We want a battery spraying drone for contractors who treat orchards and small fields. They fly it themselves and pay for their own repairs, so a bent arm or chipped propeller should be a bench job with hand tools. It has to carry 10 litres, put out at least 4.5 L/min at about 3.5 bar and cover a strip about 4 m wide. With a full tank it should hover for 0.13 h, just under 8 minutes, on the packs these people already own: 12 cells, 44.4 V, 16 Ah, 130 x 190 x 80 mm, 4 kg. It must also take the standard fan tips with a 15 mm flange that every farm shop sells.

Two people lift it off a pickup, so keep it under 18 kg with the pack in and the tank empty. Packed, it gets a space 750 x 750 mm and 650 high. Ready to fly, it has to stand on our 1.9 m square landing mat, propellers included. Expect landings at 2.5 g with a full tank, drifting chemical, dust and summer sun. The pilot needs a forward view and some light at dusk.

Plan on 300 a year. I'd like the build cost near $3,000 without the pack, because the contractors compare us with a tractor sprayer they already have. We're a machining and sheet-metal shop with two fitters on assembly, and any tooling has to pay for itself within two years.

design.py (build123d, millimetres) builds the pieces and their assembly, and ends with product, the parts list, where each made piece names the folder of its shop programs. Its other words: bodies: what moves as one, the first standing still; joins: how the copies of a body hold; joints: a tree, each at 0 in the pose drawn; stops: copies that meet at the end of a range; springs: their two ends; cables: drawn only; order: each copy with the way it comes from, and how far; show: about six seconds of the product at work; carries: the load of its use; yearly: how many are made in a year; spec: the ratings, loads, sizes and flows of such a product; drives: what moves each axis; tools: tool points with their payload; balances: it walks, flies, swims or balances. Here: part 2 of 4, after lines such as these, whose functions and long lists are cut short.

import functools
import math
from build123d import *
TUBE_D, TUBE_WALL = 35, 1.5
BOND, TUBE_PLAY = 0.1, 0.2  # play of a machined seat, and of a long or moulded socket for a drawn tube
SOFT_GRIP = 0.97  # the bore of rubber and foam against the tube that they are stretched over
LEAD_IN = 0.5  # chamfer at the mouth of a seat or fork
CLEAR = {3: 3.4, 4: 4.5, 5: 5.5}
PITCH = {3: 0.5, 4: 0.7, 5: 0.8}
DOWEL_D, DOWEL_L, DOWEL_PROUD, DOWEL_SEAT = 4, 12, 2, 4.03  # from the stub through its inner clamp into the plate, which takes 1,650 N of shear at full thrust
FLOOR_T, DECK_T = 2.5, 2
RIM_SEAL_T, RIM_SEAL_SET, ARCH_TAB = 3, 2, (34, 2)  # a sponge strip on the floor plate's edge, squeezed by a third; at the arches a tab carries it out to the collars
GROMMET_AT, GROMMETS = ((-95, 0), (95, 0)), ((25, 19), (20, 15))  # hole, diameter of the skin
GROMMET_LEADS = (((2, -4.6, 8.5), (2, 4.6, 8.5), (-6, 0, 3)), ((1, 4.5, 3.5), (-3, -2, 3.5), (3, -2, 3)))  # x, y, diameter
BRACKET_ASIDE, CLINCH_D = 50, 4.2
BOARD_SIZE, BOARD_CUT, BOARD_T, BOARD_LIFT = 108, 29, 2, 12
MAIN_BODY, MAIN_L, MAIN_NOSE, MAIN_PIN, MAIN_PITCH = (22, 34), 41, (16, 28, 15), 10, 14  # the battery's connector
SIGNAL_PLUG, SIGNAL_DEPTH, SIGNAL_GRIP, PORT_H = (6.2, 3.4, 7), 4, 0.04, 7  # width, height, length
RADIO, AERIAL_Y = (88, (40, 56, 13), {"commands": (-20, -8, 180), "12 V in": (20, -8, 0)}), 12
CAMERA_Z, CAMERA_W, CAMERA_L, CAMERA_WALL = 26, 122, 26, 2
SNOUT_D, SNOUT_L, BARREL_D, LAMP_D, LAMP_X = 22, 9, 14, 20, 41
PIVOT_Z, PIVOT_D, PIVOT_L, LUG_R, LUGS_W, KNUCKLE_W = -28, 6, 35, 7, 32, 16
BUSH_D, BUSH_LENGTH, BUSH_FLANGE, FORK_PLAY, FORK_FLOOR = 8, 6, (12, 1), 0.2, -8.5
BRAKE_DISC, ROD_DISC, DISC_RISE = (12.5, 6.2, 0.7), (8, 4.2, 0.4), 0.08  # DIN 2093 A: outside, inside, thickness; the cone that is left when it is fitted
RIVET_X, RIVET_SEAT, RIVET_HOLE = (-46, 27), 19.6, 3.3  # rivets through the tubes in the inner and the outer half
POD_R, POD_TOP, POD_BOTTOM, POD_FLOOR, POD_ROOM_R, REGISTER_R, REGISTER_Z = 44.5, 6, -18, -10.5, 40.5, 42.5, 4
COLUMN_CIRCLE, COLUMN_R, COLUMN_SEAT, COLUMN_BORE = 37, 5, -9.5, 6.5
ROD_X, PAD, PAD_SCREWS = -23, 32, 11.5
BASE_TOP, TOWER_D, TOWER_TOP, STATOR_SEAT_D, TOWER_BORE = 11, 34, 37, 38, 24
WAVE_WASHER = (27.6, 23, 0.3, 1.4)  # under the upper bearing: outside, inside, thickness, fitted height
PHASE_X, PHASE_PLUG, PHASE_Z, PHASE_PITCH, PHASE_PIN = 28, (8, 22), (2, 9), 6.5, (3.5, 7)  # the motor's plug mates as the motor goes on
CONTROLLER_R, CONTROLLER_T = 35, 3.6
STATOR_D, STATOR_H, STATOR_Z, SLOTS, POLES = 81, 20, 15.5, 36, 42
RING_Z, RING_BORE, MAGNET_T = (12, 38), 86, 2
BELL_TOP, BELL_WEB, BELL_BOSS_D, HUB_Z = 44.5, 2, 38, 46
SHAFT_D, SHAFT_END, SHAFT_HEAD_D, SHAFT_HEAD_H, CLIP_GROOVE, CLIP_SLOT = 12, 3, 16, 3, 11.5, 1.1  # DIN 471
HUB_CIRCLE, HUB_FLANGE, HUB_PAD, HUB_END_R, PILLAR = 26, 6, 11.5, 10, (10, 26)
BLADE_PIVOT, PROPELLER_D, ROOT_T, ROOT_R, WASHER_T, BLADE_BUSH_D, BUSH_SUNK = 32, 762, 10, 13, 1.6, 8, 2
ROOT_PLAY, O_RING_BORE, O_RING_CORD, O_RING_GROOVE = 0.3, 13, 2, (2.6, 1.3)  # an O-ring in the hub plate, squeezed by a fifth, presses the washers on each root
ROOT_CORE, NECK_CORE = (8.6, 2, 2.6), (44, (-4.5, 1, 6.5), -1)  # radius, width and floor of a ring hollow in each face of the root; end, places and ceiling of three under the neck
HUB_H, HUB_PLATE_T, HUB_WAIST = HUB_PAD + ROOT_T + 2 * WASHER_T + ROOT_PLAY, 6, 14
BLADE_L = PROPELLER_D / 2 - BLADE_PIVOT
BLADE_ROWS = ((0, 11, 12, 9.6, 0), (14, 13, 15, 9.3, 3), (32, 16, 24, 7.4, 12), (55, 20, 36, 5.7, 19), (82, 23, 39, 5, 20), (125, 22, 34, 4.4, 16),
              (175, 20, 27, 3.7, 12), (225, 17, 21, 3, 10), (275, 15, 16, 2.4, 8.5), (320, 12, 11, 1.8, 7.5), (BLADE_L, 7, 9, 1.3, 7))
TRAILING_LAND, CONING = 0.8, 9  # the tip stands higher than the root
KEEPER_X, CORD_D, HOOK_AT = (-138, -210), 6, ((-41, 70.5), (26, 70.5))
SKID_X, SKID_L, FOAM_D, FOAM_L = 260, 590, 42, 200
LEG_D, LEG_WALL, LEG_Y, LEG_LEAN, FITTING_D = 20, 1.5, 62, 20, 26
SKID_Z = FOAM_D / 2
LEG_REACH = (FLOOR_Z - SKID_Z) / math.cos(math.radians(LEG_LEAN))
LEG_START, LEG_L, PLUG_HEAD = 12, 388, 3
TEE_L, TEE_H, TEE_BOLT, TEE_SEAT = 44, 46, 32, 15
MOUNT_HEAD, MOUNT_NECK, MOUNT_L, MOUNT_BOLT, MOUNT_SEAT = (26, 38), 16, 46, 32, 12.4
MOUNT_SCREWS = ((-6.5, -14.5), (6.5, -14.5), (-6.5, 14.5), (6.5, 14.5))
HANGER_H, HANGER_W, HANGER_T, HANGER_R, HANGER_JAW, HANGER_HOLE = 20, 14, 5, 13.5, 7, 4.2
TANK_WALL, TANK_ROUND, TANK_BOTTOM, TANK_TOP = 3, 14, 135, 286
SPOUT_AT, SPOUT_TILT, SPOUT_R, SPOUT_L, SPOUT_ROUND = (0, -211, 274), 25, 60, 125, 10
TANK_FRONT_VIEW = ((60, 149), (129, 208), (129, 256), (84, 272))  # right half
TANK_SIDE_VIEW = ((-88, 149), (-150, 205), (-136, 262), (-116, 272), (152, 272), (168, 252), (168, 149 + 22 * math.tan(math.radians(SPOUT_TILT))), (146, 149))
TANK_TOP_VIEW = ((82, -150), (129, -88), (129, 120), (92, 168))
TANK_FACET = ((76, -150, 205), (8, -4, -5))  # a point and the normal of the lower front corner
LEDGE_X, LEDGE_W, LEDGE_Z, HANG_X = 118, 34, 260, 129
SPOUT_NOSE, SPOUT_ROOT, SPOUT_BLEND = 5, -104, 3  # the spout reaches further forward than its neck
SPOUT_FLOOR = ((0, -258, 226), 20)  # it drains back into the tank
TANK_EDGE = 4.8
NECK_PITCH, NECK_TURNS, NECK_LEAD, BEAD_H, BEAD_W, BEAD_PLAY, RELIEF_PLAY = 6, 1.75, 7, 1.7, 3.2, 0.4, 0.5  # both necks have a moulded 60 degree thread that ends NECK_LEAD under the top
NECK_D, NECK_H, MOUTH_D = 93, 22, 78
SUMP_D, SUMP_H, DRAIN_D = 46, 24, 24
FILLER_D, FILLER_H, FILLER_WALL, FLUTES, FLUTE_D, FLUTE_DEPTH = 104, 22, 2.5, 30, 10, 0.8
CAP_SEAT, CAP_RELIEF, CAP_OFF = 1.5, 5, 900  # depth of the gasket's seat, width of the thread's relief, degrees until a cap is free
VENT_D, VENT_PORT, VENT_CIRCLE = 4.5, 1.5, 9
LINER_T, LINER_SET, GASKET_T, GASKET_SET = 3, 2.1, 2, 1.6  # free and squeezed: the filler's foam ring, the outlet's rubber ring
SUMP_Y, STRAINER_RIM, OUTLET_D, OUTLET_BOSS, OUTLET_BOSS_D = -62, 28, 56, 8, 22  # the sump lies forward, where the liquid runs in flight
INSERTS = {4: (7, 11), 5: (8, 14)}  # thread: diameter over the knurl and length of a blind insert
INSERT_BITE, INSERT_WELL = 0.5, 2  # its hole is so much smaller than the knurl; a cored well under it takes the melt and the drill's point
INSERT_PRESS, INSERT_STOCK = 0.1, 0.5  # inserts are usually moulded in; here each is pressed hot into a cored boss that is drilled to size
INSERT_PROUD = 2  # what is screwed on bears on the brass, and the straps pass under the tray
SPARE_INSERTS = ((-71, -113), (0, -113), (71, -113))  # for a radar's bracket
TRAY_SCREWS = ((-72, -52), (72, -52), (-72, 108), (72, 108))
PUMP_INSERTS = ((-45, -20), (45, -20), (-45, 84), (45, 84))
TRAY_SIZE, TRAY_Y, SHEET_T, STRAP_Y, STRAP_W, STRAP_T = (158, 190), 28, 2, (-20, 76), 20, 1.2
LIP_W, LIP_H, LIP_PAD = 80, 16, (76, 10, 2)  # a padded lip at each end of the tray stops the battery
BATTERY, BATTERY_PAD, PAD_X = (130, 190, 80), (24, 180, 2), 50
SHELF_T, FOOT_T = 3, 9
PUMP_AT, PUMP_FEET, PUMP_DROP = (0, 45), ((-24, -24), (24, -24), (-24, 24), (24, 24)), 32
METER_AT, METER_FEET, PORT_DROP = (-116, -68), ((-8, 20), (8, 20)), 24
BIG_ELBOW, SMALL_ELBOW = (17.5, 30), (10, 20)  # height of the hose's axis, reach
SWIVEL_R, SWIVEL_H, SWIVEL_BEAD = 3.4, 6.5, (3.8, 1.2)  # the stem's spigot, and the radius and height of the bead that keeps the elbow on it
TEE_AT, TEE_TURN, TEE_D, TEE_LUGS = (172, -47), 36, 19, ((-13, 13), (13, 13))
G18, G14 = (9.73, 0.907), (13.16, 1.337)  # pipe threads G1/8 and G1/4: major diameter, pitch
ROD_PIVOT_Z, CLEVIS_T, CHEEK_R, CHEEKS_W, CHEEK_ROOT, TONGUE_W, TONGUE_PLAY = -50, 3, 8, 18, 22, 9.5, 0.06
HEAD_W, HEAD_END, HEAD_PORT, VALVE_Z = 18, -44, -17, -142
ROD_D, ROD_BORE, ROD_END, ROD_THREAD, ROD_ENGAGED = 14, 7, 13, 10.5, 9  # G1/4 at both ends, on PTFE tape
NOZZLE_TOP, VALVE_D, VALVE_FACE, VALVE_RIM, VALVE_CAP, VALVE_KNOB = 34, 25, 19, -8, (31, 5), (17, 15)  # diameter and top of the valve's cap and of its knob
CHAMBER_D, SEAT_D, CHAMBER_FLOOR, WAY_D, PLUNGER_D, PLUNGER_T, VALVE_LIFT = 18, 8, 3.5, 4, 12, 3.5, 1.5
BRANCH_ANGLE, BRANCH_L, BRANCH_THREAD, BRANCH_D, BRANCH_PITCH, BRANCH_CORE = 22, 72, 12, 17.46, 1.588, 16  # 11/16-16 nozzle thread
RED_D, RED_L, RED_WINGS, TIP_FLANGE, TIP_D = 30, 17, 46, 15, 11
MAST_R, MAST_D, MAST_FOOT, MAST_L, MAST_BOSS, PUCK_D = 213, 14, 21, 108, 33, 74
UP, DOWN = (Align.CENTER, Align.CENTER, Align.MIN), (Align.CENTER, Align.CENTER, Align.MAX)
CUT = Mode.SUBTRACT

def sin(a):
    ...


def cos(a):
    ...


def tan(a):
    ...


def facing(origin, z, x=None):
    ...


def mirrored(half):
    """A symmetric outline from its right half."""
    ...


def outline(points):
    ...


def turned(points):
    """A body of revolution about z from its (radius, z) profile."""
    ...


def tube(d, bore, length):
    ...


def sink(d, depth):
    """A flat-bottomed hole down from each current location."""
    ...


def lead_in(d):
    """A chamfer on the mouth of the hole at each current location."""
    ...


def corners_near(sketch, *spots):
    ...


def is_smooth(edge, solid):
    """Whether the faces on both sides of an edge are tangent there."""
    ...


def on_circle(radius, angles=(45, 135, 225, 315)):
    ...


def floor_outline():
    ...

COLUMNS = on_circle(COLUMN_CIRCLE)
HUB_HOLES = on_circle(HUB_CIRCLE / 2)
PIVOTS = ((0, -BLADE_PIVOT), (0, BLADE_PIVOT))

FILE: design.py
def make_hub():
    with BuildPart() as hub:
        with BuildSketch() as plan:
            SlotCenterToCenter(2 * BLADE_PIVOT, 2 * HUB_END_R, rotation=90)
            Circle(BELL_BOSS_D / 2)
            fillet([v for v in plan.vertices() if abs(abs(v.X) - HUB_END_R) < 0.01 and abs(v.Y) < BLADE_PIVOT - 1], 6)
        extrude(amount=HUB_FLANGE)
        with Locations(*PIVOTS):
            Cylinder(HUB_END_R, HUB_PAD, align=UP)
        with BuildSketch():
            RectangleRounded(*PILLAR, 3)
        extrude(amount=HUB_H)
        with Locations(*((x, y, HUB_PAD) for x, y in PIVOTS)):
            sink(BLADE_BUSH_D, BUSH_SUNK)
            sink(5, HUB_PAD)  # M5
        with Locations(*((x, y, HUB_FLANGE) for x, y in HUB_HOLES)):
            sink(CLEAR[3], HUB_FLANGE)
        Cylinder(SHAFT_HEAD_D / 2, SHAFT_HEAD_H + 0.3, align=UP, mode=CUT)
    return hub.part


def make_hub_plate():
    with BuildPart() as plate:
        with BuildSketch() as plan:
            with Locations(*PIVOTS):
                Circle(HUB_END_R)
            Rectangle(HUB_WAIST, 2 * BLADE_PIVOT)  # a key passes it to the hub's screws
            fillet([v for v in plan.vertices() if abs(abs(v.X) - HUB_WAIST / 2) < 0.01], 12)
        extrude(amount=HUB_PLATE_T)
        with Locations(*((x, y, HUB_PLATE_T) for x, y in PIVOTS)):
            sink(CLEAR[5], HUB_PLATE_T)
        with Locations(*((x, y, BUSH_SUNK) for x, y in PIVOTS)):
            sink(BLADE_BUSH_D, BUSH_SUNK)  # the bolt clamps the bush, not the blade
        with Locations(*PIVOTS):
            add(tube(O_RING_BORE + O_RING_CORD + O_RING_GROOVE[0], O_RING_BORE + O_RING_CORD - O_RING_GROOVE[0], O_RING_GROOVE[1]), mode=CUT)
    return plate.part


BUSH_L, BUSH_R = HUB_H - HUB_PAD + 2 * BUSH_SUNK, BLADE_BUSH_D / 2 - 0.02
BUSH_PROFILE = [(2.6, 0), (BUSH_R - 0.3, 0), (BUSH_R, 0.3), (BUSH_R, BUSH_L - 0.3), (BUSH_R - 0.3, BUSH_L), (2.6, BUSH_L)]


def make_blade_bush():
    return turned(BUSH_PROFILE)


def aerofoil(x, lead, trail, thick, angle):
    """Upper and lower curve of a section, from the leading edge at +y to the trailing edge."""
    camber, curves = 0.035 * (lead + trail) * min(x / 55, 1), []
    for side in (1, -1):
        points = []
        for u in (0, 0.02, 0.08, 0.2, 0.35, 0.55, 0.78, 1):
            y = lead - u * (lead + trail)
            half = (thick - TRAILING_LAND / 3) * 1.3 * math.sqrt(u) * (1 - u) + TRAILING_LAND / 2 * u
            points.append((x, y, CONING * (x / BLADE_L) ** 2 + y * tan(angle) + camber * (4 * u * (1 - u) - 0.6) + side * half))
        curves.append(Edge.make_spline([Vector(p) for p in points], parameters=[0, 0.09, 0.2, 0.34, 0.48, 0.64, 0.82, 1]))
    return curves


def blade_root():
    """A solid eye, as thick as the neck that runs out of it."""
    with BuildPart() as root:
        with BuildSketch():
            Circle(ROOT_R)
        extrude(amount=ROOT_T / 2, both=True, taper=2)
        fillet([e for e in root.edges().filter_by(GeomType.CIRCLE) if abs(e.center().Z) > 1], 2)
    return root.part


def root_core():
    """The bore for the bush, and hollows that run with the load and keep the walls even."""
    (middle, width, floor), (end, places, ceiling) = ROOT_CORE, NECK_CORE
    with BuildPart() as core:
        Cylinder(BLADE_BUSH_D / 2 + 0.1, ROOT_T + 2)
        for way in (-1, 1):
            with BuildSketch(Plane.XY.offset(way * floor)):
                Circle(middle + width / 2)
                Circle(middle - width / 2, mode=CUT)
            extrude(amount=way * ROOT_T / 2)
        with BuildSketch(Plane.XY.offset(ceiling)):
            for y in places:
                SlotCenterPoint(((end + middle) / 2, y), (end, y), width)
        extrude(amount=-ROOT_T / 2, taper=-1)
    return core.part


@functools.cache
def make_blade_ccw():
    """At full speed it pulls 2.3 kN: 15 MPa in the eye, 32 MPa with the bending in the neck. The two of a rotor are matched within 0.05 g."""
    sections = []
    for row in BLADE_ROWS:
        upper, lower = aerofoil(*row)
        sections.append(Face(Wire([upper, Edge.make_line(upper @ 1, lower @ 1), lower])))
    with BuildPart() as blade:
        loft(sections)
        add(blade_root())
        add(root_core(), mode=CUT)
    return blade.part


def make_blade_cw():
    with BuildPart() as blade:
        add(make_blade_ccw().mirror(Plane.XZ))
    return blade.part


# ======== Landing gear
LEG_HOLES = (TEE_BOLT - LEG_START, LEG_REACH - MOUNT_BOLT - LEG_START)
MOUNT_TOP = Rot(0, LEG_LEAN, 0)  # the face under the floor plate
HANG_Z = LEDGE_Z + INSERT_PROUD
HANGER_S = (HANG_Z + HANGER_T / 2 + 4 - SKID_Z) / cos(LEG_LEAN)  # the tank clamp's middle, up the leg
HANGER_PAD = MOUNT_TOP * Pos(HANG_X - SKID_X + HANGER_S * sin(LEG_LEAN), 0, HANG_Z - SKID_Z - HANGER_S * cos(LEG_LEAN))  # under its arm, at the screw


def make_leg():
    with BuildPart() as leg:
        add(tube(LEG_D, LEG_D - 2 * LEG_WALL, LEG_L))
        with Locations(*(facing((0, 0, z), (1, 0, 0)) for z in LEG_HOLES)):
            Hole(CLEAR[3] / 2)
        with Locations(facing((0, 0, HANGER_S - LEG_START), (0, 1, 0))):  # on the neutral axis of a landing
            Hole(HANGER_HOLE / 2)
    return leg.part


def make_skid():
    length = SKID_L - 2 * PLUG_HEAD
    with BuildPart() as skid:
        with Locations((0, 0, -length / 2)):
            add(tube(LEG_D, LEG_D - 2 * LEG_WALL, length))
        with Locations(*(facing((0, 0, z), (1, 0, 0)) for z in (-LEG_Y, LEG_Y))):
            Hole(CLEAR[3] / 2)
    return skid.part


def make_foam_sleeve():
    return tube(FOAM_D, LEG_D * SOFT_GRIP, FOAM_L)


def make_skid_tee():
    with BuildPart() as tee:
        Cylinder(FITTING_D / 2, TEE_L, rotation=(90, 0, 0))
        Cylinder(FITTING_D / 2 - 0.2, TEE_H, align=UP)
        with Locations(*(facing((0, side * (TEE_L / 2 - 4), 0), (0, side, 0)) for side in (-1, 1)), Pos(0, 0, TEE_H - 4)):
            Cylinder(FITTING_D / 2 + 1, 4, align=UP)  # beads at the mouths
        with Locations(*(facing((side * 9, 0, z), (side, 0, 0)) for side in (-1, 1) for z in (0, TEE_BOLT))):
            Cone(4.6, 3.8, TEE_SEAT - 9, align=UP)
        Cylinder((LEG_D + TUBE_PLAY) / 2, TEE_L, rotation=(90, 0, 0), mode=CUT)
        with Locations((0, 0, TEE_H)):
            sink(LEG_D + TUBE_PLAY, TEE_H - LEG_START)
        with Locations(*(facing((0, 0, z), (1, 0, 0)) for z in (0, TEE_BOLT))):
            Hole(CLEAR[3] / 2)
    return tee.part


def make_leg_mount():
    """The origin is where the leg's axis meets the floor plate."""
    with BuildPart() as mount:
        with BuildSketch(Plane.XY.offset(-MOUNT_NECK)):
            RectangleRounded(*MOUNT_HEAD, 3)
        extrude(amount=MOUNT_NECK + 6)
        split(bisect_by=Plane(MOUNT_TOP), keep=Keep.BOTTOM)
        with Locations((0, 0, -MOUNT_NECK)):
            Cylinder(FITTING_D / 2 - 0.2, MOUNT_L - MOUNT_NECK, align=DOWN)
        with Locations(facing((0, 0, -MOUNT_L), (0, 0, -1))):
            sink(LEG_D + BOND, MOUNT_L - (LEG_REACH - LEG_START - LEG_L))
        with Locations(*(facing((side * FITTING_D / 2, 0, -MOUNT_BOLT), (side, 0, 0)) for side in (-1, 1))):
            sink(7.5, FITTING_D / 2 - MOUNT_SEAT)
            sink(CLEAR[3], 6)
        with Locations(*(MOUNT_TOP * Pos(x, y) for x, y in MOUNT_SCREWS)):
            sink(3, 7.5)  # M3
            sink(3 - PITCH[3], 9.5)
    return mount.part


def make_tank_clamp():
    """Its level arm is screwed to the tank first; as the tank is lifted, its jaws slide onto the leg, and a cross bolt sets its height and angle."""
    def on_arm(x, z):
        spot = (HANGER_PAD * Pos(x, 0, z)).position
        return spot.X, spot.Z

    tip, seat = on_arm(-7, 0), (LEG_D + TUBE_PLAY) / 2
    with BuildPart() as clamp:
        with BuildSketch(Plane.XY.offset(-HANGER_H / 2)) as plan:
            Circle(HANGER_R)
            Rectangle(HANGER_R, 2 * HANGER_R, align=(Align.MIN, Align.CENTER))
            Rectangle(-tip[0], HANGER_W, align=(Align.MAX, Align.CENTER))
            root = -math.sqrt(HANGER_R**2 - HANGER_W**2 / 4)
            fillet(corners_near(plan, (root, -HANGER_W / 2), (root, HANGER_W / 2)), 4.2)
            split(bisect_by=Plane.YZ.offset(HANGER_JAW), keep=Keep.BOTTOM)
            with Locations((HANGER_JAW, 0)):
                SlotCenterToCenter(2 * HANGER_JAW, 2 * seat, mode=CUT)
            chamfer(corners_near(plan, (HANGER_JAW, -seat), (HANGER_JAW, seat)), 2 * LEAD_IN)
        extrude(amount=3 * HANGER_H)
        with BuildSketch(Plane.XZ) as side:
            knees = on_arm(18, 0), on_arm(14, HANGER_T)
            outline([tip, knees[0], (-HANGER_R, -HANGER_H / 2), (HANGER_R, -HANGER_H / 2), (HANGER_R, HANGER_H / 2), (-HANGER_R, HANGER_H / 2), knees[1], on_arm(-7, HANGER_T)])
            fillet(corners_near(side, *knees), 4.2)
        extrude(amount=FITTING_D, both=True, mode=Mode.INTERSECT)
        with Locations(facing((0, 0, 0), (0, 1, 0))):
            Hole(HANGER_HOLE / 2)
        with Locations(HANGER_PAD * Pos(0, 0, HANGER_T)):
            sink(CLEAR[5], HANGER_T)
    return clamp.part


# ======== Tank
SPOUT = Pos(*SPOUT_AT) * Rot(SPOUT_TILT, 0, 0)
SUMP = Pos(0, SUMP_Y, TANK_BOTTOM) * Rot(180, 0, 0)
NECKS = [(SPOUT, NECK_D, NECK_H), (SUMP, SUMP_D, SUMP_H)]
HANG_INSERTS = [Pos(side * HANG_X, end * LEG_Y, LEDGE_Z) for side in (-1, 1) for end in (-1, 1)]
SMALL_INSERTS = [*(Pos(x, y, TANK_TOP) for x, y in TRAY_SCREWS + SPARE_INSERTS), *(Pos(x, y, TANK_BOTTOM) * Rot(180, 0, 0) for x, y in PUMP_INSERTS)]
BOSSES = [(m, at) for m, places in ((5, HANG_INSERTS), (4, SMALL_INSERTS)) for at in places]
INSERT_SEATS = [(at, INSERTS[m][0] - INSERT_BITE, INSERTS[m][1] - INSERT_PROUD) for m, at in BOSSES]  # place, diameter, depth


@functools.cache
def tank_form(inset):
    """The tank as a closed solid, set in by inset."""
    with BuildPart() as spout:
        with BuildSketch(Plane(SPOUT * Pos(0, 0, -inset))):
            with Locations((0, -SPOUT_NOSE)):
                Circle(SPOUT_R - inset)
                Rectangle(2 * (SPOUT_R - inset), SPOUT_L + SPOUT_NOSE - inset, align=(Align.CENTER, Align.MIN))
        extrude(amount=-160)
        split(bisect_by=Plane(Pos(*SPOUT_FLOOR[0]) * Rot(-SPOUT_FLOOR[1], 0, 0)).offset(inset))
        split(bisect_by=Plane.XY.offset(TANK_TOP - 3 - inset), keep=Keep.BOTTOM)
        split(bisect_by=Plane.XZ.offset(-SPOUT_ROOT), keep=Keep.TOP)
        fillet([e for e in spout.edges() if e.center().Y < SPOUT_ROOT - 1 and not is_smooth(e, spout.part)], SPOUT_ROUND - inset)
    with BuildPart() as form:
        with BuildSketch(Plane.XY.offset(TANK_BOTTOM)):
            outline(mirrored(TANK_TOP_VIEW))
        extrude(amount=TANK_TOP - TANK_BOTTOM)
        for plane, view in ((Plane.XZ, mirrored(TANK_FRONT_VIEW)), (Plane.YZ, TANK_SIDE_VIEW)):
            with BuildSketch(plane):
                outline(view)
            extrude(amount=200, both=True, mode=Mode.INTERSECT)
        facet = Plane(TANK_FACET[0], z_dir=TANK_FACET[1])
        for side in (-1, 1):
            split(bisect_by=Plane((side * facet.origin.X, facet.origin.Y, facet.origin.Z), z_dir=(side * facet.z_dir.X, facet.z_dir.Y, facet.z_dir.Z)), keep=Keep.BOTTOM)
        offset(amount=TANK_ROUND - inset)
        add(spout.part)
        fillet([e for e in form.edges(Select.NEW) if not is_smooth(e, form.part)], SPOUT_BLEND + inset)
        for at, d, height in NECKS:
            with BuildPart() as neck:
                with Locations(at * Pos(0, 0, height - inset)):
                    Cylinder(d / 2 - inset, height + 20, align=DOWN)
                fillet(neck.edges().sort_by(Axis(at))[-1], TANK_EDGE - inset)
            fillet([e for e in form.edges(Select.NEW) if not is_smooth(e, form.part)], 1.2 + inset)
        with BuildPart(mode=CUT) as hollows:  # a ledge for each clamp
            with Locations(*((side * (LEDGE_X + 30), end * LEG_Y, LEDGE_Z - inset) for side in (-1, 1) for end in (-1, 1))):
                Box(60 + 2 * inset, LEDGE_W + 2 * inset, 60, align=UP)
            fillet(hollows.edges(), 5 + inset)
        fillet([e for e in form.edges() if abs(e.center().X) > LEDGE_X - 8 and e.center().Z > LEDGE_Z - 8 and not is_smooth(e, form.part)], TANK_EDGE - inset)
    return form.part


def insert_core(m, inset):
    """The mould's pin that cores a blind boss for an insert, grown by inset; it is drawn out before the mould opens."""
    d, length = INSERTS[m]
    with BuildPart() as pin:
        with Locations((0, 0, INSERT_PROUD)):
            Cylinder((d - INSERT_BITE) / 2 - INSERT_STOCK + inset, length + INSERT_WELL + inset, align=DOWN)
        fillet(pin.edges().group_by(Axis.Z)[0], 1 + inset)
    return pin.part


def bead(d, turns, play=0):
    """The thread on a neck of diameter d, grown by play; it starts at +x on z = 0."""
    def flank(height):
        return d / 2 + height, BEAD_W / 2 + play - height * tan(30)

    (root, wide), (crest, narrow) = flank(-0.5), flank(BEAD_H + play)
    with BuildPart() as thread:
        with BuildLine():
            Helix(NECK_PITCH, turns * NECK_PITCH, d / 2)
        with BuildSketch(Plane.XZ):
            outline([(root, -wide), (crest, -narrow), (crest, narrow), (root, wide)])
        sweep(is_frenet=True)
    return thread.part


BEAD_START, BEAD_ANGLE = -NECK_LEAD - NECK_TURNS * NECK_PITCH, 45  # from the neck's top; both its ends lie clear of the parting


@functools.cache
def tank_skin(inset):
    """The wall closes behind each insert, so that none reaches the liquid."""
    with BuildPart() as skin:
        add(tank_form(inset))
        for m, at in BOSSES:
            with Locations(at):
                add(insert_core(m, inset), mode=CUT)
        for at, d, height in NECKS * (not inset):
            with Locations(at * Pos(0, 0, height + BEAD_START) * Rot(0, 0, BEAD_ANGLE)):
                add(bead(d, NECK_TURNS))
    return skin.part


def make_tank():
    with BuildPart() as tank:
        add(tank_skin(0))
        add(tank_skin(TANK_WALL), mode=CUT)
        for at, d in ((SPOUT * Pos(0, 0, NECK_H), MOUTH_D), (SUMP * Pos(0, 0, SUMP_H), DRAIN_D)):
            with Locations(at):
                sink(d, TANK_WALL + 1)
        for at, d, depth in INSERT_SEATS:
            with Locations(at):
                sink(d, depth)
    return tank.part


RUN_OUT = -CAP_SEAT - CAP_RELIEF / 2  # where a cap's thread ends
FLUTE_SPOTS, VENT_PORTS = on_circle((FILLER_D + FLUTE_D) / 2 - FLUTE_DEPTH, range(0, 360, 360 // FLUTES)), on_circle(VENT_CIRCLE / 2)


def screw_cap(d, neck_d):
    """The origin is the middle of its ceiling, on which the gasket lies; the thread runs out into a relief under it."""
    with BuildPart() as groove:
        with Locations(*((0, 0, RUN_OUT - k * NECK_PITCH) for k in (1, 2, 3))):
            add(bead(neck_d, 1, BEAD_PLAY))
    with BuildPart() as cap:
        with Locations((0, 0, FILLER_WALL)):
            Cylinder(d / 2, FILLER_H, align=DOWN)
        fillet(cap.edges().group_by(Axis.Z)[-1], FILLER_WALL)
        sink(neck_d + 2 * BEAD_PLAY, FILLER_H)
        with Locations((0, 0, -CAP_SEAT)):
            sink(neck_d + 2 * (BEAD_H + RELIEF_PLAY), CAP_RELIEF)
        add(groove.part, mode=CUT)
    return cap.part


def make_filler_cap():
    """Fluted for a wet glove; the vent valve's umbrella covers the ports."""
    with BuildPart() as cap:
        add(screw_cap(FILLER_D, NECK_D))
        with Locations(*FLUTE_SPOTS):
            Hole(FLUTE_D / 2)
        Hole(VENT_D / 2)
        with Locations(*VENT_PORTS):
            Hole(VENT_PORT / 2)
    return cap.part


def make_filler_gasket():
    """Closed-cell polyethylene foam: about 70 N squeeze it on the neck's narrow land."""
    return tube(NECK_D, MOUTH_D, LINER_T)


def make_outlet_cap():
    with BuildPart() as cap:
        add(screw_cap(OUTLET_D, SUMP_D))
        with Locations((0, 0, FILLER_WALL)):
            Cylinder(OUTLET_BOSS_D / 2, OUTLET_BOSS, align=UP)
        Hole(G14[0] / 2)  # G1/4
    return cap.part


def make_outlet_gasket():
    return tube(SUMP_D - 1, STRAINER_RIM + 1, GASKET_T)


def make_battery_tray():
    with BuildPart() as tray:
        with BuildSketch() as flat:
            with Locations((0, TRAY_Y)):
                Rectangle(*TRAY_SIZE)
            chamfer(flat.vertices(), 9)
            with Locations(*TRAY_SCREWS):
                Circle(CLEAR[4] / 2, mode=CUT)
            with Locations(*((side * (BATTERY[0] / 2 + 1), y) for side in (-1, 1) for y in STRAP_Y)):
                SlotOverall(STRAP_W + 6, 4, rotation=90, mode=CUT)
            for side in (-1, 1):
                with Locations(*((side * 29, TRAY_Y + 18 * k) for k in range(-4, 5))):
                    SlotOverall(48, 8, rotation=side * 25, mode=CUT)
        extrude(amount=SHEET_T)
        with BuildSketch(Plane.YZ) as lips:
            for way in (-1, 1):
                edge = TRAY_Y + way * TRAY_SIZE[1] / 2
                inner, outer = edge + way * SHEET_T, edge + way * 2 * SHEET_T
                with BuildLine():
                    RadiusArc((edge, 0), (outer, 2 * SHEET_T), -way * 2 * SHEET_T)
                    Polyline((outer, 2 * SHEET_T), (outer, LIP_H), (inner, LIP_H), (inner, 2 * SHEET_T))
                    RadiusArc((inner, 2 * SHEET_T), (edge, SHEET_T), way * SHEET_T)
                    Line((edge, SHEET_T), (edge, 0))
                make_face()
        extrude(lips.sketch, amount=LIP_W / 2, both=True)
    return tray.part


def make_battery_pad():
    with BuildPart() as pad:
        with BuildSketch():
            RectangleRounded(*BATTERY_PAD[:2], 5)
        extrude(amount=BATTERY_PAD[2])
    return pad.part


def make_pump_shelf():
    with BuildPart() as shelf:
        with BuildSketch() as flat:
            outline([(54, -30), (154, -53), (183, -31), (177, -20), (54, 6), (54, 93), (-54, 93), (-54, 6), (-131, -40), (-131, -56), (-100, -56), (-54, -30)])
            fillet(flat.vertices(), 5)
            with Locations(*PUMP_INSERTS):
                Circle(CLEAR[4] / 2, mode=CUT)
            with Locations(*((PUMP_AT[0] + x, PUMP_AT[1] + y) for x, y in PUMP_FEET), *((METER_AT[0] + x, METER_AT[1] + y) for x, y in METER_FEET),
                           *(Pos(*TEE_AT) * Rot(0, 0, TEE_TURN) * Pos(*lug) for lug in TEE_LUGS)):
                Circle(CLEAR[3] / 2, mode=CUT)
            with Locations(PUMP_AT):
                Circle(16, mode=CUT)
            with Locations((0, -6)):
                SlotOverall(64, 24, mode=CUT)
        extrude(amount=SHELF_T)
    return shelf.part


# ======== Drop rods and nozzles
def make_rod_clevis():
    top = POD_BOTTOM - ROD_PIVOT_Z
    with BuildPart() as clevis:
        with BuildSketch(Plane.XZ) as cheek:  # its square corner stops the rod upright
            with Locations((0, -CHEEK_R)):
                Rectangle(2 * CHEEK_R, top + CHEEK_R, align=(Align.CENTER, Align.MIN))
            fillet(corners_near(cheek, (-CHEEK_R, -CHEEK_R)), CHEEK_R)
            Circle(2.05, mode=CUT)
        extrude(amount=CHEEKS_W / 2, both=True)
        with BuildSketch(Plane.YZ):  # the cheeks are long enough for the bolt's disc springs to draw them onto the tongue
            slot = (TONGUE_W + TONGUE_PLAY) / 2
            outline(mirrored([(slot + LEAD_IN, -CHEEK_R), (slot, LEAD_IN - CHEEK_R), (slot, CHEEK_ROOT)]))
        extrude(amount=CHEEK_R, both=True, mode=CUT)
        with BuildSketch(Plane.XY.offset(top)):
            RectangleRounded(PAD - 1, PAD - 1, 4)
            with GridLocations(2 * PAD_SCREWS, 2 * PAD_SCREWS, 2, 2):
                Circle(CLEAR[3] / 2, mode=CUT)
        extrude(amount=-CLEVIS_T)
    return clevis.part


def make_rod_head():
    with BuildPart() as head:
        with BuildSketch(Plane.XY.offset(-CHEEK_R)):
            RectangleRounded(HEAD_W, HEAD_W + 2, 3)
        extrude(amount=HEAD_END + CHEEK_R)
        with BuildSketch(Plane.XZ):
            Circle(CHEEK_R - 1)
            Rectangle(2 * CHEEK_R - 2, CHEEK_R, align=(Align.CENTER, Align.MAX))
            Circle(2.05, mode=CUT)
        extrude(amount=TONGUE_W / 2, both=True)
        with Locations(facing((0, 0, HEAD_END), (0, 0, -1))):
            sink(G14[0], ROD_ENGAGED + 2.5)  # G1/4
            sink(11.8, ROD_ENGAGED + 5.5)
            sink(6, HEAD_PORT + 3 - HEAD_END)
        with Locations(facing((0, -HEAD_W / 2 - 1, HEAD_PORT), (0, -1, 0))):
            sink(G18[0], 8)  # G1/8
            sink(8.8, 12)
    return head.part


ROD_FOOT = VALVE_Z + NOZZLE_TOP - ROD_ENGAGED
ROD_L = HEAD_END + ROD_ENGAGED - ROD_FOOT
ROD_PROFILE = [(G14[0] / 2 - 0.9, 0), (G14[0] / 2, 0.9), (G14[0] / 2, ROD_END), (ROD_D / 2, ROD_END + 0.5)]  # one end


def make_drop_rod():
    return turned([(ROD_BORE / 2, 0), *ROD_PROFILE, *((r, ROD_L - z) for r, z in ROD_PROFILE[::-1]), (ROD_BORE / 2, ROD_L)])


VALVE = facing((0, -VALVE_FACE, 0), (0, -1, 0), (1, 0, 0))  # on the valve's seat
BRANCHES = [Rot(0, 180 + side * BRANCH_ANGLE, 0) * Pos(0, 0, BRANCH_L) for side in (-1, 1)]  # at their mouths
TIP_GASKET, TIP_Z = 1.5, 1.2  # the tip's flange lies on its squeezed gasket
RED_RIM, RED_CEILING, RED_TAPPED = 1 - BRANCH_THREAD, TIP_Z + 2, 0.7


def nozzle_cap_moulding():
    with BuildPart() as cap:
        with BuildSketch(Plane.XY.offset(RED_RIM)):
            Circle(RED_D / 2)
        extrude(amount=RED_L, taper=2)
        fillet(cap.edges().group_by(Axis.Z)[-1], 2)
        with BuildSketch(Plane.XY.offset(RED_RIM)):  # wings
            SlotOverall(RED_WINGS, 3.4)
        extrude(amount=11, taper=2)
        with Locations((0, 0, RED_RIM)):
            Cone(BRANCH_CORE / 2, BRANCH_CORE / 2 - 0.2, RED_CEILING - RED_RIM, align=UP, mode=CUT)
        add(turned([(10.6, RED_RIM), (RED_D / 2 - 2, RED_RIM), (RED_D / 2 - 2.6, RED_CEILING), (11, RED_CEILING)]), mode=CUT)  # keeps the walls even
        Hole(TIP_D / 2 + 0.15)
    return cap.part


def make_nozzle_cap():
    with BuildPart() as cap:
        add(nozzle_cap_moulding())
        for d, z in ((BRANCH_CORE, RED_CEILING), (BRANCH_D, RED_TAPPED)):
            with Locations((0, 0, z)):
                sink(d, RED_L)
    return cap.part


# ======== Bought parts
def hex_socket(z, across, depth):
    with BuildSketch(Plane.XY.offset(z)) as key:
        RegularPolygon(across / 2, 6, major_radius=False)
    extrude(key.sketch, amount=-depth, mode=CUT)


def shank(d, length):
    return [(0, -length), (0.38 * d, -length), (d / 2, 0.12 * d - length), (d / 2, 0)]


def socket_screw(d, length):
    head = {3: 5.5, 4: 7}[d] / 2
    with BuildPart() as screw:
        add(turned([*shank(d, length), (head, 0), (head, 0.9 * d), (head - 0.1 * d, d), (0, d)]))
        hex_socket(d, {3: 2.5, 4: 3}[d], 0.55 * d)
    return screw.part


def button_screw(d, length):
    head, high = 0.95 * d, 0.55 * d
    with BuildPart() as screw:
        with BuildSketch(Plane.XZ):
            with BuildLine():
                Polyline((0.4 * d, high), (0, high), *shank(d, length), (head, 0), (head, 0.15 * high))
                RadiusArc((head, 0.15 * high), (0.4 * d, high), -1.1 * d)
            make_face()
        revolve(axis=Axis.Z)
        hex_socket(high, {3: 2, 4: 2.5, 5: 3}[d], 0.35 * d)
    return screw.part


def make_tapping_screw():
    with BuildPart() as screw:
        add(turned([(0, -9.5), (0.3, -9.5), (1.45, -7.2), (1.45, 0), (2.75, 0), (2.75, 1.4), (1.8, 2.4), (0, 2.4)]))
        with Locations(Pos(0, 0, 2.4), Pos(0, 0, 2.4) * Rot(0, 0, 90)):
            Box(2.8, 0.7, 1.3, align=DOWN, mode=CUT)
    return screw.part


def lock_nut(d):
    across, hex_h, high = {3: (5.5, 2.4, 4), 4: (7, 3.2, 5), 5: (8, 4.7, 6.2)}[d]
    with BuildPart() as nut:
        with BuildSketch():
            RegularPolygon(across / 2, 6, major_radius=False)
        extrude(amount=hex_h)
        with Locations((0, 0, hex_h)):
            Cone(0.47 * across, 0.4 * across, high - hex_h, align=UP)
        Hole(d / 2)
    return nut.part


def shoulder_screw(d, length, m, thread, head, high):
    """ISO 7379; the shoulder's end lies on z = 0."""
    with BuildPart() as screw:
        add(turned([*shank(m, thread), (d / 2 - 0.01, 0), (d / 2 - 0.01, length), (head / 2, length), (head / 2, length + high - 0.4), (head / 2 - 0.4, length + high), (0, length + high)]))
        hex_socket(length + high, d / 2, 0.55 * high)
    return screw.part


def make_pivot_bush():
    """Its flange lies on z = 0."""
    (d, t), r = BUSH_FLANGE, BUSH_D / 2 + 0.02
    return turned([(PIVOT_D / 2 + 0.015, t), (d / 2 - 0.3, t), (d / 2, t - 0.3), (d / 2, 0), (r, 0), (r, t - BUSH_LENGTH + 0.5), (r - 0.2, t - BUSH_LENGTH), (PIVOT_D / 2 + 0.015, t - BUSH_LENGTH)])

def disc_spring(d, bore, t):
    """As fitted; its outer edge stands on z = 0."""
    return turned([(d / 2, 0), (d / 2, t), (bore / 2, t + DISC_RISE), (bore / 2, DISC_RISE)])


def make_lip_pad():
    with BuildPart() as pad:
        Box(*LIP_PAD, align=UP)
    return pad.part


def make_wave_washer():
    """At its fitted height, with three waves."""
    d, bore, t, high = WAVE_WASHER
    with BuildPart() as washer:
        rims = [Edge.make_spline([(r * cos(a), r * sin(a), (high - t) * (1 + cos(3 * a)) / 2) for a in range(0, 360, 10)], periodic=True) for r in (bore / 2, d / 2)]
        extrude(Face.make_surface_from_curves(*rims), amount=t, dir=(0, 0, 1))
    return washer.part


def make_rivet():
    """As set, with its broken-off mandrel in it."""
    back = TUBE_D / 2 - TUBE_WALL - RIVET_SEAT
    return turned([(0, 0.4), (1, 0.4), (1, 1.3), (2.2, 1.05), (3.35, 0.45), (3.35, 0), (1.6, 0), (1.6, back),
                   (2.3, back - 0.5), (2.3, back - 1.6), (1.7, back - 3.2), (1.2, back - 4.4), (0, back - 4.4)])


def make_dowel():
    with BuildPart() as pin:
        Cylinder(DOWEL_D / 2, DOWEL_L, align=UP)
        chamfer(pin.edges().filter_by(GeomType.CIRCLE), 0.4)
    return pin.part


def make_clinch_nut():
    return turned([(1.5, -0.9), (CLINCH_D / 2, -0.9), (CLINCH_D / 2, 0), (3.15, 0), (3.15, 1.5), (1.5, 1.5)])


def make_o_ring():
    with BuildPart() as ring:
        Torus((O_RING_BORE + O_RING_CORD) / 2, O_RING_CORD / 2)
    return ring.part


def make_standoff():
    with BuildPart() as standoff:
        with BuildSketch():
            RegularPolygon(2.75, 6, major_radius=False)
            Circle(1.5, mode=CUT)
        extrude(amount=BOARD_LIFT)
    return standoff.part


def make_circlip():
    inner = CLIP_GROOVE / 2
    with BuildPart() as ring:
        with BuildSketch():
            with Locations((0, 0.36)):
                Circle(inner + 1.44)
            with Locations((-3.35, -6), (3.35, -6)):
                RectangleRounded(3.4, 4.6, 1)
            with Locations((-3.35, -6.6), (3.35, -6.6)):
                Circle(0.85, mode=CUT)
            Circle(inner, mode=CUT)
            Rectangle(3.3, 12, align=(Align.CENTER, Align.MAX), mode=CUT)
        extrude(amount=1)
    return ring.part


def grommet(side):
    """A blind one, whose skin is pierced to grip each lead."""
    r, skin = (d / 2 for d in GROMMETS[side])
    with BuildPart() as part:
        add(turned([(0, -0.5), (skin, -0.5), (skin, 2), (r + 2, 2), (r + 2.5, 0), (r, 0), (r, -FLOOR_T), (r + 2.5, -FLOOR_T), (r + 2, -FLOOR_T - 2), (skin, -FLOOR_T - 2), (skin, -2), (0, -2)]))
        for x, y, d in GROMMET_LEADS[side]:
            with Locations((x, y)):
                Hole(d / 2)
    return part.part


def make_rim_seal():
    """At its free thickness, in the middle of its gap."""
    with BuildPart() as seal:
        with BuildSketch():
            offset(floor_outline(), (RIM_SEAL_SET + RIM_SEAL_T) / 2)
            offset(floor_outline(), (RIM_SEAL_SET - RIM_SEAL_T) / 2, mode=CUT)
        extrude(amount=FLOOR_T)
    return seal.part


def make_skid_plug():
    r = LEG_D / 2 - LEG_WALL
    ribs = [(x, z) for top in (-2, -5, -8) for x, z in ((r - 1.2, top), (r + 0.2, top), (r + 0.2, top - 0.4), (r - 1.2, top - 1.2))]
    return turned([(0, PLUG_HEAD), (LEG_D / 2 - 1, PLUG_HEAD), (LEG_D / 2, PLUG_HEAD - 1), (LEG_D / 2, 0), (r - 1.2, 0), *ribs, (r - 1.2, -11), (r - 2.4, -11), (r - 2.4, 1.5), (0, 1.5)])


def sleeve_grommet(d, bore, length):
    """Its flange lies on z = 0."""
    return turned([(bore / 2, 1), (d / 2 + 1, 1), (d / 2 + 1, 0), (d / 2 + 0.04, 0), (d / 2 + 0.04, -length), (bore / 2, -length)])


@functools.cache
def make_stator_core():
    with BuildPart() as core:
        with BuildSketch(Plane.XY.offset(STATOR_Z)):
            Circle(STATOR_D / 2)
            with PolarLocations(0, SLOTS, 180 / SLOTS):
                half = tan(180 / SLOTS)
                slot = [(29, 1.1 - 29 * half), (39.3, 1.1 - 39.3 * half), (39.3, -0.8), (41, -0.8)]
                Polygon(*slot, *((x, -y) for x, y in reversed(slot)), align=None, mode=CUT)
            Circle((TOWER_D + BOND) / 2, mode=CUT)
            with PolarLocations(0, 6, 180):
                with Locations((22.5, 0)):
                    Circle(3.5, mode=CUT)
        extrude(amount=STATOR_H)
    return core.part


def make_stator_winding():
    """A coil on each tooth; the coils' leads run round in a ring underneath."""
    with BuildPart() as coil:
        with BuildSketch(Plane.YZ.offset(29.6)):
            with Locations((0, STATOR_Z + STATOR_H / 2)):
                RectangleRounded(4.9, STATOR_H + 5, 2)
                Rectangle(2.3, STATOR_H, mode=CUT)
        extrude(amount=9.4)
    with BuildPart() as winding:
        with PolarLocations(0, SLOTS):
            add(coil.part)
        with Locations((0, 0, STATOR_Z - 2)):
            add(tube(60, 56.4, 1.5))
    return winding.part


def make_magnet_ring():
    with BuildPart() as ring:
        with Locations((0, 0, RING_Z[0])):
            add(tube(2 * POD_R, RING_BORE, RING_Z[1] - RING_Z[0]))
        with BuildSketch(Plane.XY.offset(STATOR_Z)):
            with PolarLocations(RING_BORE / 2 - MAGNET_T / 2 + 0.1, POLES):
                Rectangle(MAGNET_T + 0.2, 5)
        extrude(amount=STATOR_H)
    return ring.part


PHASE_PINS = [(PHASE_X, k * PHASE_PITCH) for k in (-1, 0, 1)]


def make_speed_controller():
    """Its heat spreader lies on the pod's floor, clocked by the columns."""
    top = POD_FLOOR + CONTROLLER_T
    with BuildPart() as unit:
        with BuildSketch(Plane.XY.offset(POD_FLOOR)):
            Circle(CONTROLLER_R)
            with Locations(*COLUMNS):
                Circle(COLUMN_R + 0.15, mode=CUT)
        extrude(amount=CONTROLLER_T)
        with Locations((8, 0, top)):
            with GridLocations(8, 7.5, 2, 6):  # the bridge
                Box(6, 5, 1.2, align=UP)
        with Locations((-8, 0, top)):
            Box(7, 7, 1.4, align=UP)
        with Locations((-10, -19, top + 4.7), (-10, 19, top + 4.7)):
            Cylinder(5, 20, rotation=(0, 90, 0))
        with Locations((-24, 0, top)):  # terminals; the leads are soldered on once they are through the grommet
            Box(8, 16, 7, align=UP)
        with BuildSketch(Plane.XY.offset(top)):  # socket of the phase plug
            with Locations((PHASE_X, 0)):
                SlotOverall(*PHASE_PLUG[::-1], rotation=90)
        extrude(amount=PHASE_Z[0] - top)
        with Locations(*((x, y, PHASE_Z[0]) for x, y in PHASE_PINS)):
            sink(PHASE_PIN[0], PHASE_PIN[1] + 0.5)
            lead_in(PHASE_PIN[0])
    return unit.part


def make_phase_plug():
    """It is soldered to the winding's three tails, and goes into the motor base with the stator."""
    with BuildPart() as plug:
        with BuildSketch(Plane.XY.offset(PHASE_Z[0])):
            with Locations((PHASE_X, 0)):
                SlotOverall(*PHASE_PLUG[::-1], rotation=90)
        extrude(amount=PHASE_Z[1] - PHASE_Z[0])
        with Locations(*((x, y, PHASE_Z[0]) for x, y in PHASE_PINS)):
            Cylinder(PHASE_PIN[0] / 2, PHASE_PIN[1], align=DOWN)
        chamfer(plug.edges().group_by(Axis.Z)[0], LEAD_IN)
    return plug.part


def make_led():
    with BuildPart() as led:
        Cylinder(2.5, 8.6, align=UP)
        fillet(led.edges().group_by(Axis.Z)[-1], 2.4)
        Cylinder(2.9, 1, align=UP)
        with Locations((-1.27, 0), (1.27, 0)):
            Box(0.5, 0.5, 4, align=DOWN)
    return led.part


def make_camera():
    with BuildPart() as camera:
        add(turned([(0, 0), (BARREL_D / 2, 0), (BARREL_D / 2, 14), (5, 14), (4.6, 13), (0, 13.8)]))
        Box(15, 15, 6, align=DOWN)
    return camera.part


def make_lamp_lens():
    return turned([(0, -10), (4, -10), (LAMP_D / 2 - 1, -CAMERA_WALL), (LAMP_D / 2, -CAMERA_WALL), (LAMP_D / 2, 0), (6, 1), (0, 1.5)])


def port(x, y, heading):
    """The mouth of a socket in a case's wall: z out, y up."""
    return facing((x, y, PORT_H), (cos(heading), sin(heading), 0), (-sin(heading), cos(heading), 0))


def signal_plug(grip=0):
    """Its nose is in the socket, under z = 0; two cut corners key it. A socket is narrower by grip."""
    with BuildPart() as plug:
        with BuildSketch(Plane.XY.offset(-SIGNAL_DEPTH)) as face:
            Rectangle(SIGNAL_PLUG[0] - grip, SIGNAL_PLUG[1])
            chamfer(face.vertices().group_by(Axis.Y)[-1], 1)
        extrude(amount=SIGNAL_PLUG[2])
    return plug.part


def make_sense_socket():
    with BuildPart() as socket:
        Box(SIGNAL_PLUG[0] + 2, SIGNAL_PLUG[1] + 1.4, SIGNAL_DEPTH + 0.5, align=DOWN)
        add(signal_plug(SIGNAL_GRIP), mode=CUT)
    return socket.part


def avionics_case(unit):
    """A cased board with a keyed socket for each of its leads."""
    _, (w, l, h), sockets = unit
    with BuildPart() as case:
        with BuildSketch():
            RectangleRounded(w, l, 3)
        extrude(amount=h)
        chamfer(case.edges().group_by(Axis.Z)[-1], 1)
        with Locations(*(port(*at) for at in sockets.values())):
            add(signal_plug(SIGNAL_GRIP), mode=CUT)
    return case.part


def make_radio_receiver():
    with BuildPart() as radio:
        add(avionics_case(RADIO))
        with Locations(*(port(side * RADIO[1][0] / 2, AERIAL_Y, 90 - 90 * side) for side in (-1, 1))):  # SMA jacks
            Cylinder(3.175, 8, align=UP)
    return radio.part


def xt_half(w, h, length):
    with BuildSketch(Plane.YZ) as face:
        Rectangle(w, h, align=(Align.CENTER, Align.MIN))
        chamfer(face.vertices().group_by(Axis.X)[0], h / 4)  # the key, on the minus side
    return extrude(face.sketch, amount=length, mode=Mode.PRIVATE)


def xt_socket(w, h, pitch, length, _):
    """Its mouth is at the origin and faces +x; it lies on z = 0."""
    with BuildPart() as socket:
        add(xt_half(w, h, -length))
        with Locations(*(facing((0, side * pitch / 2, h / 2), (1, 0, 0)) for side in (-1, 1))):
            sink(0.44 * h, 7)
    return socket.part


def xt_plug(w, h, pitch, _, length):
    with BuildPart() as plug:
        add(xt_half(w, h, length))
        with Locations(*(facing((0, side * pitch / 2, h / 2), (1, 0, 0)) for side in (-1, 1))):
            Cylinder(0.22 * h, 6.5, align=DOWN)
    return plug.part


MAIN_PINS = ((0, -MAIN_PITCH / 2), (0, MAIN_PITCH / 2))


def main_grip(way):
    """The body of one half of the battery's connector, from the joint that way along z."""
    with BuildPart() as grip:
        with BuildSketch():
            RectangleRounded(*MAIN_BODY, 6)
        extrude(amount=way * 26)
        with BuildSketch(Plane.XY.offset(way * 26)) as back:
            RectangleRounded(MAIN_BODY[0] - 2, MAIN_BODY[1] - 2, 6)
        extrude(back.sketch, amount=MAIN_L - 26, dir=(0, 0, way), taper=12)
    return grip.part


def main_nose():
    """Two cut corners key it; its contacts lie deep in the bores."""
    with BuildPart() as nose:
        with BuildSketch() as face:
            Rectangle(*MAIN_NOSE[:2])
            chamfer(face.vertices().group_by(Axis.Y)[-1], 4)
            with Locations(*MAIN_PINS):
                Circle(MAIN_PIN / 2, mode=CUT)
        extrude(amount=MAIN_NOSE[2])
    return nose.part


def make_main_socket():
    """The battery's half, which is always live."""
    with BuildPart() as socket:
        add(main_grip(-1))
        add(main_nose())
    return socket.part


def make_main_plug():
    """The aircraft's half: its pins stand inside a shroud."""
    with BuildPart() as plug:
        add(main_grip(1))
        add(main_nose(), mode=CUT)
        with Locations(*((x, y, 2) for x, y in MAIN_PINS)):
            sink(MAIN_PIN + 1, 2)
    return plug.part


PLUG_ASIDE, PUMP_LEADS = (LEG_D + MAIN_BODY[0]) / 2, ((0, 3.5), (18, 3))


def make_plug_tie():
    with BuildPart() as tie:
        with BuildSketch() as bundle:
            Circle(LEG_D / 2)
            with Locations((PLUG_ASIDE, 0)):
                RectangleRounded(*MAIN_BODY, 6)
            make_hull()
        with BuildSketch():
            offset(bundle.sketch, 1.3)
            with Locations((PLUG_ASIDE, MAIN_BODY[1] / 2 + 2.8)):
                Rectangle(8, 5)
            add(bundle.sketch, mode=CUT)
        extrude(tie.pending_faces[-1], amount=4.8)
    return tie.part


def cable_tie(d, *leads):
    """Drawn tight round a tube and the leads that lie on it, each given by its angle and diameter."""
    with BuildPart() as tie:
        with BuildSketch() as bundle:
            Circle(d / 2)
            for angle, lead in leads:
                with PolarLocations((d + lead) / 2, 1, angle):
                    Circle(lead / 2)
            make_hull()
        with BuildSketch():
            offset(bundle.sketch, 1.2)
            with Locations((0, d / 2 + 2)):
                Rectangle(5, 3.6)
            add(bundle.sketch, mode=CUT)
        extrude(tie.pending_faces[-1], amount=1.8, both=True)
    return tie.part


def hose_clip(d):
    """A nylon band round a tube with an eye for the 8 mm hose at +x."""
    with BuildPart() as clip:
        with BuildSketch():
            Circle(d / 2 + 1.2)
            with Locations((d / 2 + 5.4, 0)):
                Circle(5.6)
                Circle(4.2, mode=CUT)
            Circle(d / 2, mode=CUT)
        extrude(amount=4, both=True)
    return clip.part


def make_whip():
    return turned([(0, -86), (2.5, -85), (4.5, -22), (5, -20), (5, 0), (3.175, 0), (3.175, 8), (0, 8)])


def make_antenna_nut():
    with BuildPart() as nut:
        with BuildSketch():
            RegularPolygon(4, 6, major_radius=False)
            Circle(3.175, mode=CUT)
        extrude(amount=2)
    return nut.part


def make_puck():
    r = PUCK_D / 2
    with BuildPart() as puck:
        with BuildSketch(Plane.XZ) as section:
            outline([(0, 0), (MAST_D / 2 + BOND / 2, 0), (MAST_D / 2 + BOND / 2, -9), (10, -9), (12, -3), (r - 6, -3), (r, 4), (r - 4, 13),
                     (27.5, 15), (27.5, 14), (26, 14), (26, 15.2), (0, 16.5)])
            fillet(corners_near(section, (r, 4), (r - 4, 13)), 5)
        revolve(axis=Axis.Z)
    return puck.part


def tank_insert(m):
    """The wall melts into its knurls: 0.3 MPa of shear on a hanging one at 2.5 g."""
    d, length = INSERTS[m]
    with BuildPart() as insert:
        with Locations((0, 0, INSERT_PROUD)):
            Cylinder(d / 2, INSERT_PROUD, align=DOWN)
            Cylinder((d - INSERT_BITE + INSERT_PRESS) / 2, length, align=DOWN)
            sink(m, length - 2)
        chamfer(insert.edges().group_by(Axis.Z)[0], LEAD_IN)
    return insert.part


def make_vent_valve():
    """The duckbill inside the cap lets air in as the tank empties; the umbrella on top lifts off its ports at 0.03 bar as the tank warms."""
    r, rim = VENT_D / 2, VENT_CIRCLE / 2 + 2
    return turned([(1.2, FILLER_WALL + 1.2), (r, FILLER_WALL + 1.2), (rim, FILLER_WALL + 0.4), (rim, FILLER_WALL), (r, FILLER_WALL), (r, 0), (r + 0.7, 0), (r + 0.7, -1), (2, -9), (1.2, -9)])


def make_strainer():
    """Its rim is caught between the sump and the outlet cap."""
    r, rim = DRAIN_D / 2 - 0.3, GASKET_SET - 0.1
    with BuildPart() as basket:
        add(turned([(r - 2, rim), (STRAINER_RIM / 2, rim), (STRAINER_RIM / 2, 0), (r, 0), (r, -4), (r - 2, -30), (0, -30), (0, -29), (r - 3, -29), (r - 2, -4)]))
        with PolarLocations(r - 2, 10):
            with Locations((0, 0, -16)):
                Box(6, 3.2, 20, mode=CUT)
    return basket.part


def push_in_mouth(hose, body, reach):
    """The end of a push-in fitting along z, with its release collar."""
    return turned([(0.35 * hose, 0), (body / 2, 0), (body / 2, reach - 3), (hose / 2 + 1, reach - 3), (hose / 2 + 1, reach - 1.9), (hose / 2 + 2, reach - 1.9), (hose / 2 + 2, reach),
                   (hose / 2 + 0.1, reach), (hose / 2 + 0.1, reach - 15), (0.35 * hose, reach - 15)])


def push_in_elbow(thread, thread_l, across, hose, body, high, reach):
    """The hexagon seats on z = 0; the hose goes in from +x."""
    with BuildPart() as elbow:
        with BuildSketch():
            RegularPolygon(across / 2, 6, major_radius=False)
        extrude(amount=5)
        Cylinder(thread / 2, thread_l, align=DOWN)
        with Locations((0, 0, 5)):
            Cylinder(body / 2 + 0.3, high - 4.5 + body / 2, align=UP)
        fillet(elbow.edges().group_by(Axis.Z)[-1], body / 4)
        with Locations(facing((0, 0, high), (1, 0, 0))):
            add(push_in_mouth(hose, body, reach))
            Cylinder(0.35 * hose, reach, align=UP, mode=CUT)
        with Locations((0, 0, high + 0.4 * hose)):
            sink(0.72 * hose, 40)
    return elbow.part


def hose_nut(hose):
    """It squeezes a hose onto the spigot that ends on z = 0."""
    r = hose / 2
    return turned([(r - 1.1, -11), (r + 1.5, -11), (r + 1.5, -1), (r + 1, 0), (r + 0.1, 0), (r + 0.1, -9), (r - 1.1, -9)])


def make_elbow_stem():
    """The hexagon seats on z = 0."""
    with BuildPart() as stem:
        with BuildSketch():
            RegularPolygon(6, 6, major_radius=False)
        extrude(amount=3)
        Cylinder(G18[0] / 2, 6, align=DOWN)
        Cylinder(SWIVEL_R, SWIVEL_H, align=UP)
        with Locations((0, 0, SWIVEL_H)):
            Cylinder(*SWIVEL_BEAD, align=DOWN)
        Hole(2.5)
    return stem.part


def make_barb_elbow():
    """It swivels on its stem, so the hose, which goes on from +x, keeps its lie as the rod folds."""
    high, reach = SMALL_ELBOW
    with BuildPart() as elbow:
        with Locations((0, 0, 3)):
            Cylinder(4.5, high + 1.5, align=UP)
        fillet(elbow.edges().group_by(Axis.Z)[-1], 2)
        with Locations(facing((0, 0, high), (1, 0, 0))):
            add(turned([(0, 0), (3, 0), (3, reach - 10), (3.5, reach - 10), (3, reach - 5), (3.5, reach - 5), (2.8, reach), (0, reach)]))
            Cylinder(2.1, reach, align=UP, mode=CUT)
            with Locations((0, 0, reach)):
                add(hose_nut(8))
        with Locations((0, 0, high + 2.5)):
            sink(5, 20)
        with Locations((0, 0, SWIVEL_H)):
            sink(2 * SWIVEL_R + 0.04, SWIVEL_H)
            sink(2 * SWIVEL_BEAD[0] + 0.04, SWIVEL_BEAD[1] + 0.02)
    return elbow.part


def make_keeper_hook():
    """It joins the ends of the doubled elastic cord; the cord runs along x, and it lies on z = 0."""
    with BuildPart() as hook:
        Box(14, 2 * CORD_D + 2, CORD_D + 1, align=UP)
        fillet(hook.edges(), 2)
    return hook.part


def make_hose_tee():
    with BuildPart() as tee:
        for way, body in (((1, 0, 0), TEE_D - 0.4), ((-1, 0, 0), TEE_D - 0.4), ((0, 1, 0), TEE_D - 1)):
            with Locations(facing((0, 0, 0), way)):
                add(push_in_mouth(8, body, 30))
        with Locations(*((x, y, -TEE_D / 2) for x, y in TEE_LUGS)):
            Cylinder(5, TEE_D - 2, align=UP)
            Cylinder(CLEAR[3] / 2, TEE_D, align=UP, mode=CUT)
        Cylinder(2.9, 40, rotation=(0, 90, 0), mode=CUT)
        with Locations(facing((0, 12, 0), (0, 1, 0))):
            sink(5.6, 12)
    return tee.part


PUMP_OUT, PUMP_IN = (-30, -44, -PORT_DROP), (-62, 0, -49)


def make_pump_case():
    """Motor to +x, diaphragm head to -x; the foot lies on z = 0."""
    with BuildPart() as case:
        with BuildSketch():
            RectangleRounded(56, 56, 4)
        extrude(amount=-FOOT_T)
        with BuildSketch(Plane.YZ.offset(-46)):
            with Locations((0, -PUMP_DROP - 1)):
                RectangleRounded(54, 56, 8)
        extrude(amount=46)
        with Locations(facing((0, 0, -PUMP_DROP), (1, 0, 0))):
            add(turned([(0, 0), (26, 0), (26, 40), (23, 44), (0, 44)]))
            add(turned([(0, -24.02), (4.01, -24.02), (4.01, -19), (14, -19), (14, -5), (4.01, -5), (4.01, 7.98), (21, 7.98), (21, 36.2), (2.5, 36.2), (2.5, 44), (0, 44)]), mode=CUT)
        for at, way, hose in ((PUMP_OUT, (0, -1, 0), 8), (PUMP_IN, (-1, 0, 0), 12)):
            with Locations(facing(at, way)):
                Cylinder(hose / 2 - 0.8, 18, align=DOWN)
                add(hose_nut(hose))
                sink(hose - 3.4, 22)
        with Locations(*PUMP_FEET):
            sink(3, FOOT_T - 1)
    return case.part


def make_pump_rotor():
    with BuildPart() as rotor:
        with Locations(facing((0, 0, -PUMP_DROP), (1, 0, 0))):
            add(turned([(0, -24), (4, -24), (4, 8), (20.5, 8), (20.5, 36), (0, 36)]))
            with Locations((1.5, 0, -12)):
                Cylinder(11, 8)  # the eccentric
    return rotor.part


METER_IN, METER_OUT, METER_GLAND = (29, 9, -PORT_DROP), (18, -26, -PORT_DROP), (-8, 26, -18)


def make_flow_meter():
    with BuildPart() as meter:
        with BuildSketch():
            with Locations((0, 13)):
                RectangleRounded(26, 24, 3)
        extrude(amount=-FOOT_T)
        with BuildSketch():
            RectangleRounded(34, 32, 8)
        extrude(amount=-33)
        with Locations(facing((0, METER_OUT[1] - 6, -PORT_DROP), (0, -1, 0))):
            Cylinder(6, 18, align=DOWN)
        with Locations(facing(METER_GLAND, (0, 1, 0))):
            Cylinder(4, 12, align=DOWN)  # its lead's gland
        with Locations(facing(METER_IN, (1, 0, 0)), facing(METER_OUT, (1, 0, 0))):
            Cylinder(3.2, 18, align=DOWN)
            add(hose_nut(8))
            sink(4.6, 19)
        with Locations(*METER_FEET):
            sink(3, FOOT_T - 1)
    return meter.part


def make_battery():
    with BuildPart() as pack:
        Box(*BATTERY, align=UP)
        fillet(pack.edges(), 5)
    return pack.part


def make_strap():
    """Round the pack and under the tray; y is up from the tray's top."""
    with BuildPart() as strap:
        for grow, mode in ((STRAP_T, Mode.ADD), (0, CUT)):
            with BuildSketch() as loop:
                with Locations((0, -SHEET_T - grow)):
                    Rectangle(BATTERY[0] + 2 * grow, BATTERY[2] + BATTERY_PAD[2] + SHEET_T + 2 * grow, align=(Align.CENTER, Align.MIN))
                fillet(loop.vertices().group_by(Axis.Y)[-1], 5 + grow)
            extrude(amount=STRAP_W / 2, both=True, mode=mode)
    return strap.part


def make_nozzle_body():
    """The liquid comes down into the ring round the valve's seat, and leaves through the seat for the two branches."""
    (cap_d, cap_top), (knob_d, knob_top), floor = VALVE_CAP, VALVE_KNOB, CHAMBER_FLOOR - VALVE_FACE
    with BuildPart() as body:
        add(turned([(0, 5), (7.4, 5), (9.5, 12), (9.5, NOZZLE_TOP), (0, NOZZLE_TOP)]))
        with BuildSketch(Plane.XZ) as boss:
            Circle(VALVE_D / 2)
        extrude(amount=VALVE_FACE)
        extrude(boss.sketch, amount=-4.5, taper=30)
        with Locations(VALVE):
            add(turned([(0, VALVE_RIM), (cap_d / 2, VALVE_RIM), (cap_d / 2, cap_top - 1), (cap_d / 2 - 1, cap_top), (knob_d / 2 + 1, cap_top), (knob_d / 2, knob_top), (0, knob_top)]))
        with Locations(*BRANCHES):
            add(turned([(0, 6 - BRANCH_L), (4.5, 6 - BRANCH_L), (5.6, -45), (8.2, -22), (10, -22), (10, -19), (7.5, -19), (7.5, -BRANCH_THREAD),
                        (BRANCH_D / 2, -BRANCH_THREAD), (BRANCH_D / 2, -1.1), (BRANCH_D / 2 - 1.1, 0), (0, 0)]))
        with BuildSketch(Plane.XZ):  # web between the branches
            outline([(0, -8), (-46 * sin(BRANCH_ANGLE), -46 * cos(BRANCH_ANGLE)), (46 * sin(BRANCH_ANGLE), -46 * cos(BRANCH_ANGLE))])
        extrude(amount=1.25, both=True)
        with Locations((0, 0, NOZZLE_TOP)):
            sink(G14[0], ROD_ENGAGED + 2)  # G1/4
            sink(11.8, NOZZLE_TOP - 12)
        with Locations((0, -CHAMBER_FLOOR - 0.8, 13)):
            sink(WAY_D + 0.6, 7.5)
        with Locations(*BRANCHES):
            add(turned([(0, -BRANCH_L), (1.7, -BRANCH_L), (2.2, -45), (WAY_D, -32), (WAY_D, 0), (0, 0)]), mode=CUT)
        with Locations(VALVE):
            add(turned([(0, -VALVE_FACE - 2), (WAY_D / 2 + 0.1, -VALVE_FACE - 2), (WAY_D / 2 + 0.3, 0), (SEAT_D / 2, 0), (SEAT_D / 2, floor), (CHAMBER_D / 2, floor), (CHAMBER_D / 2, VALVE_LIFT),
                        (PLUNGER_D / 2 + 0.1, VALVE_LIFT), (PLUNGER_D / 2 + 0.1, PLUNGER_T + VALVE_LIFT), (0, PLUNGER_T + VALVE_LIFT)]), mode=CUT)
    return body.part
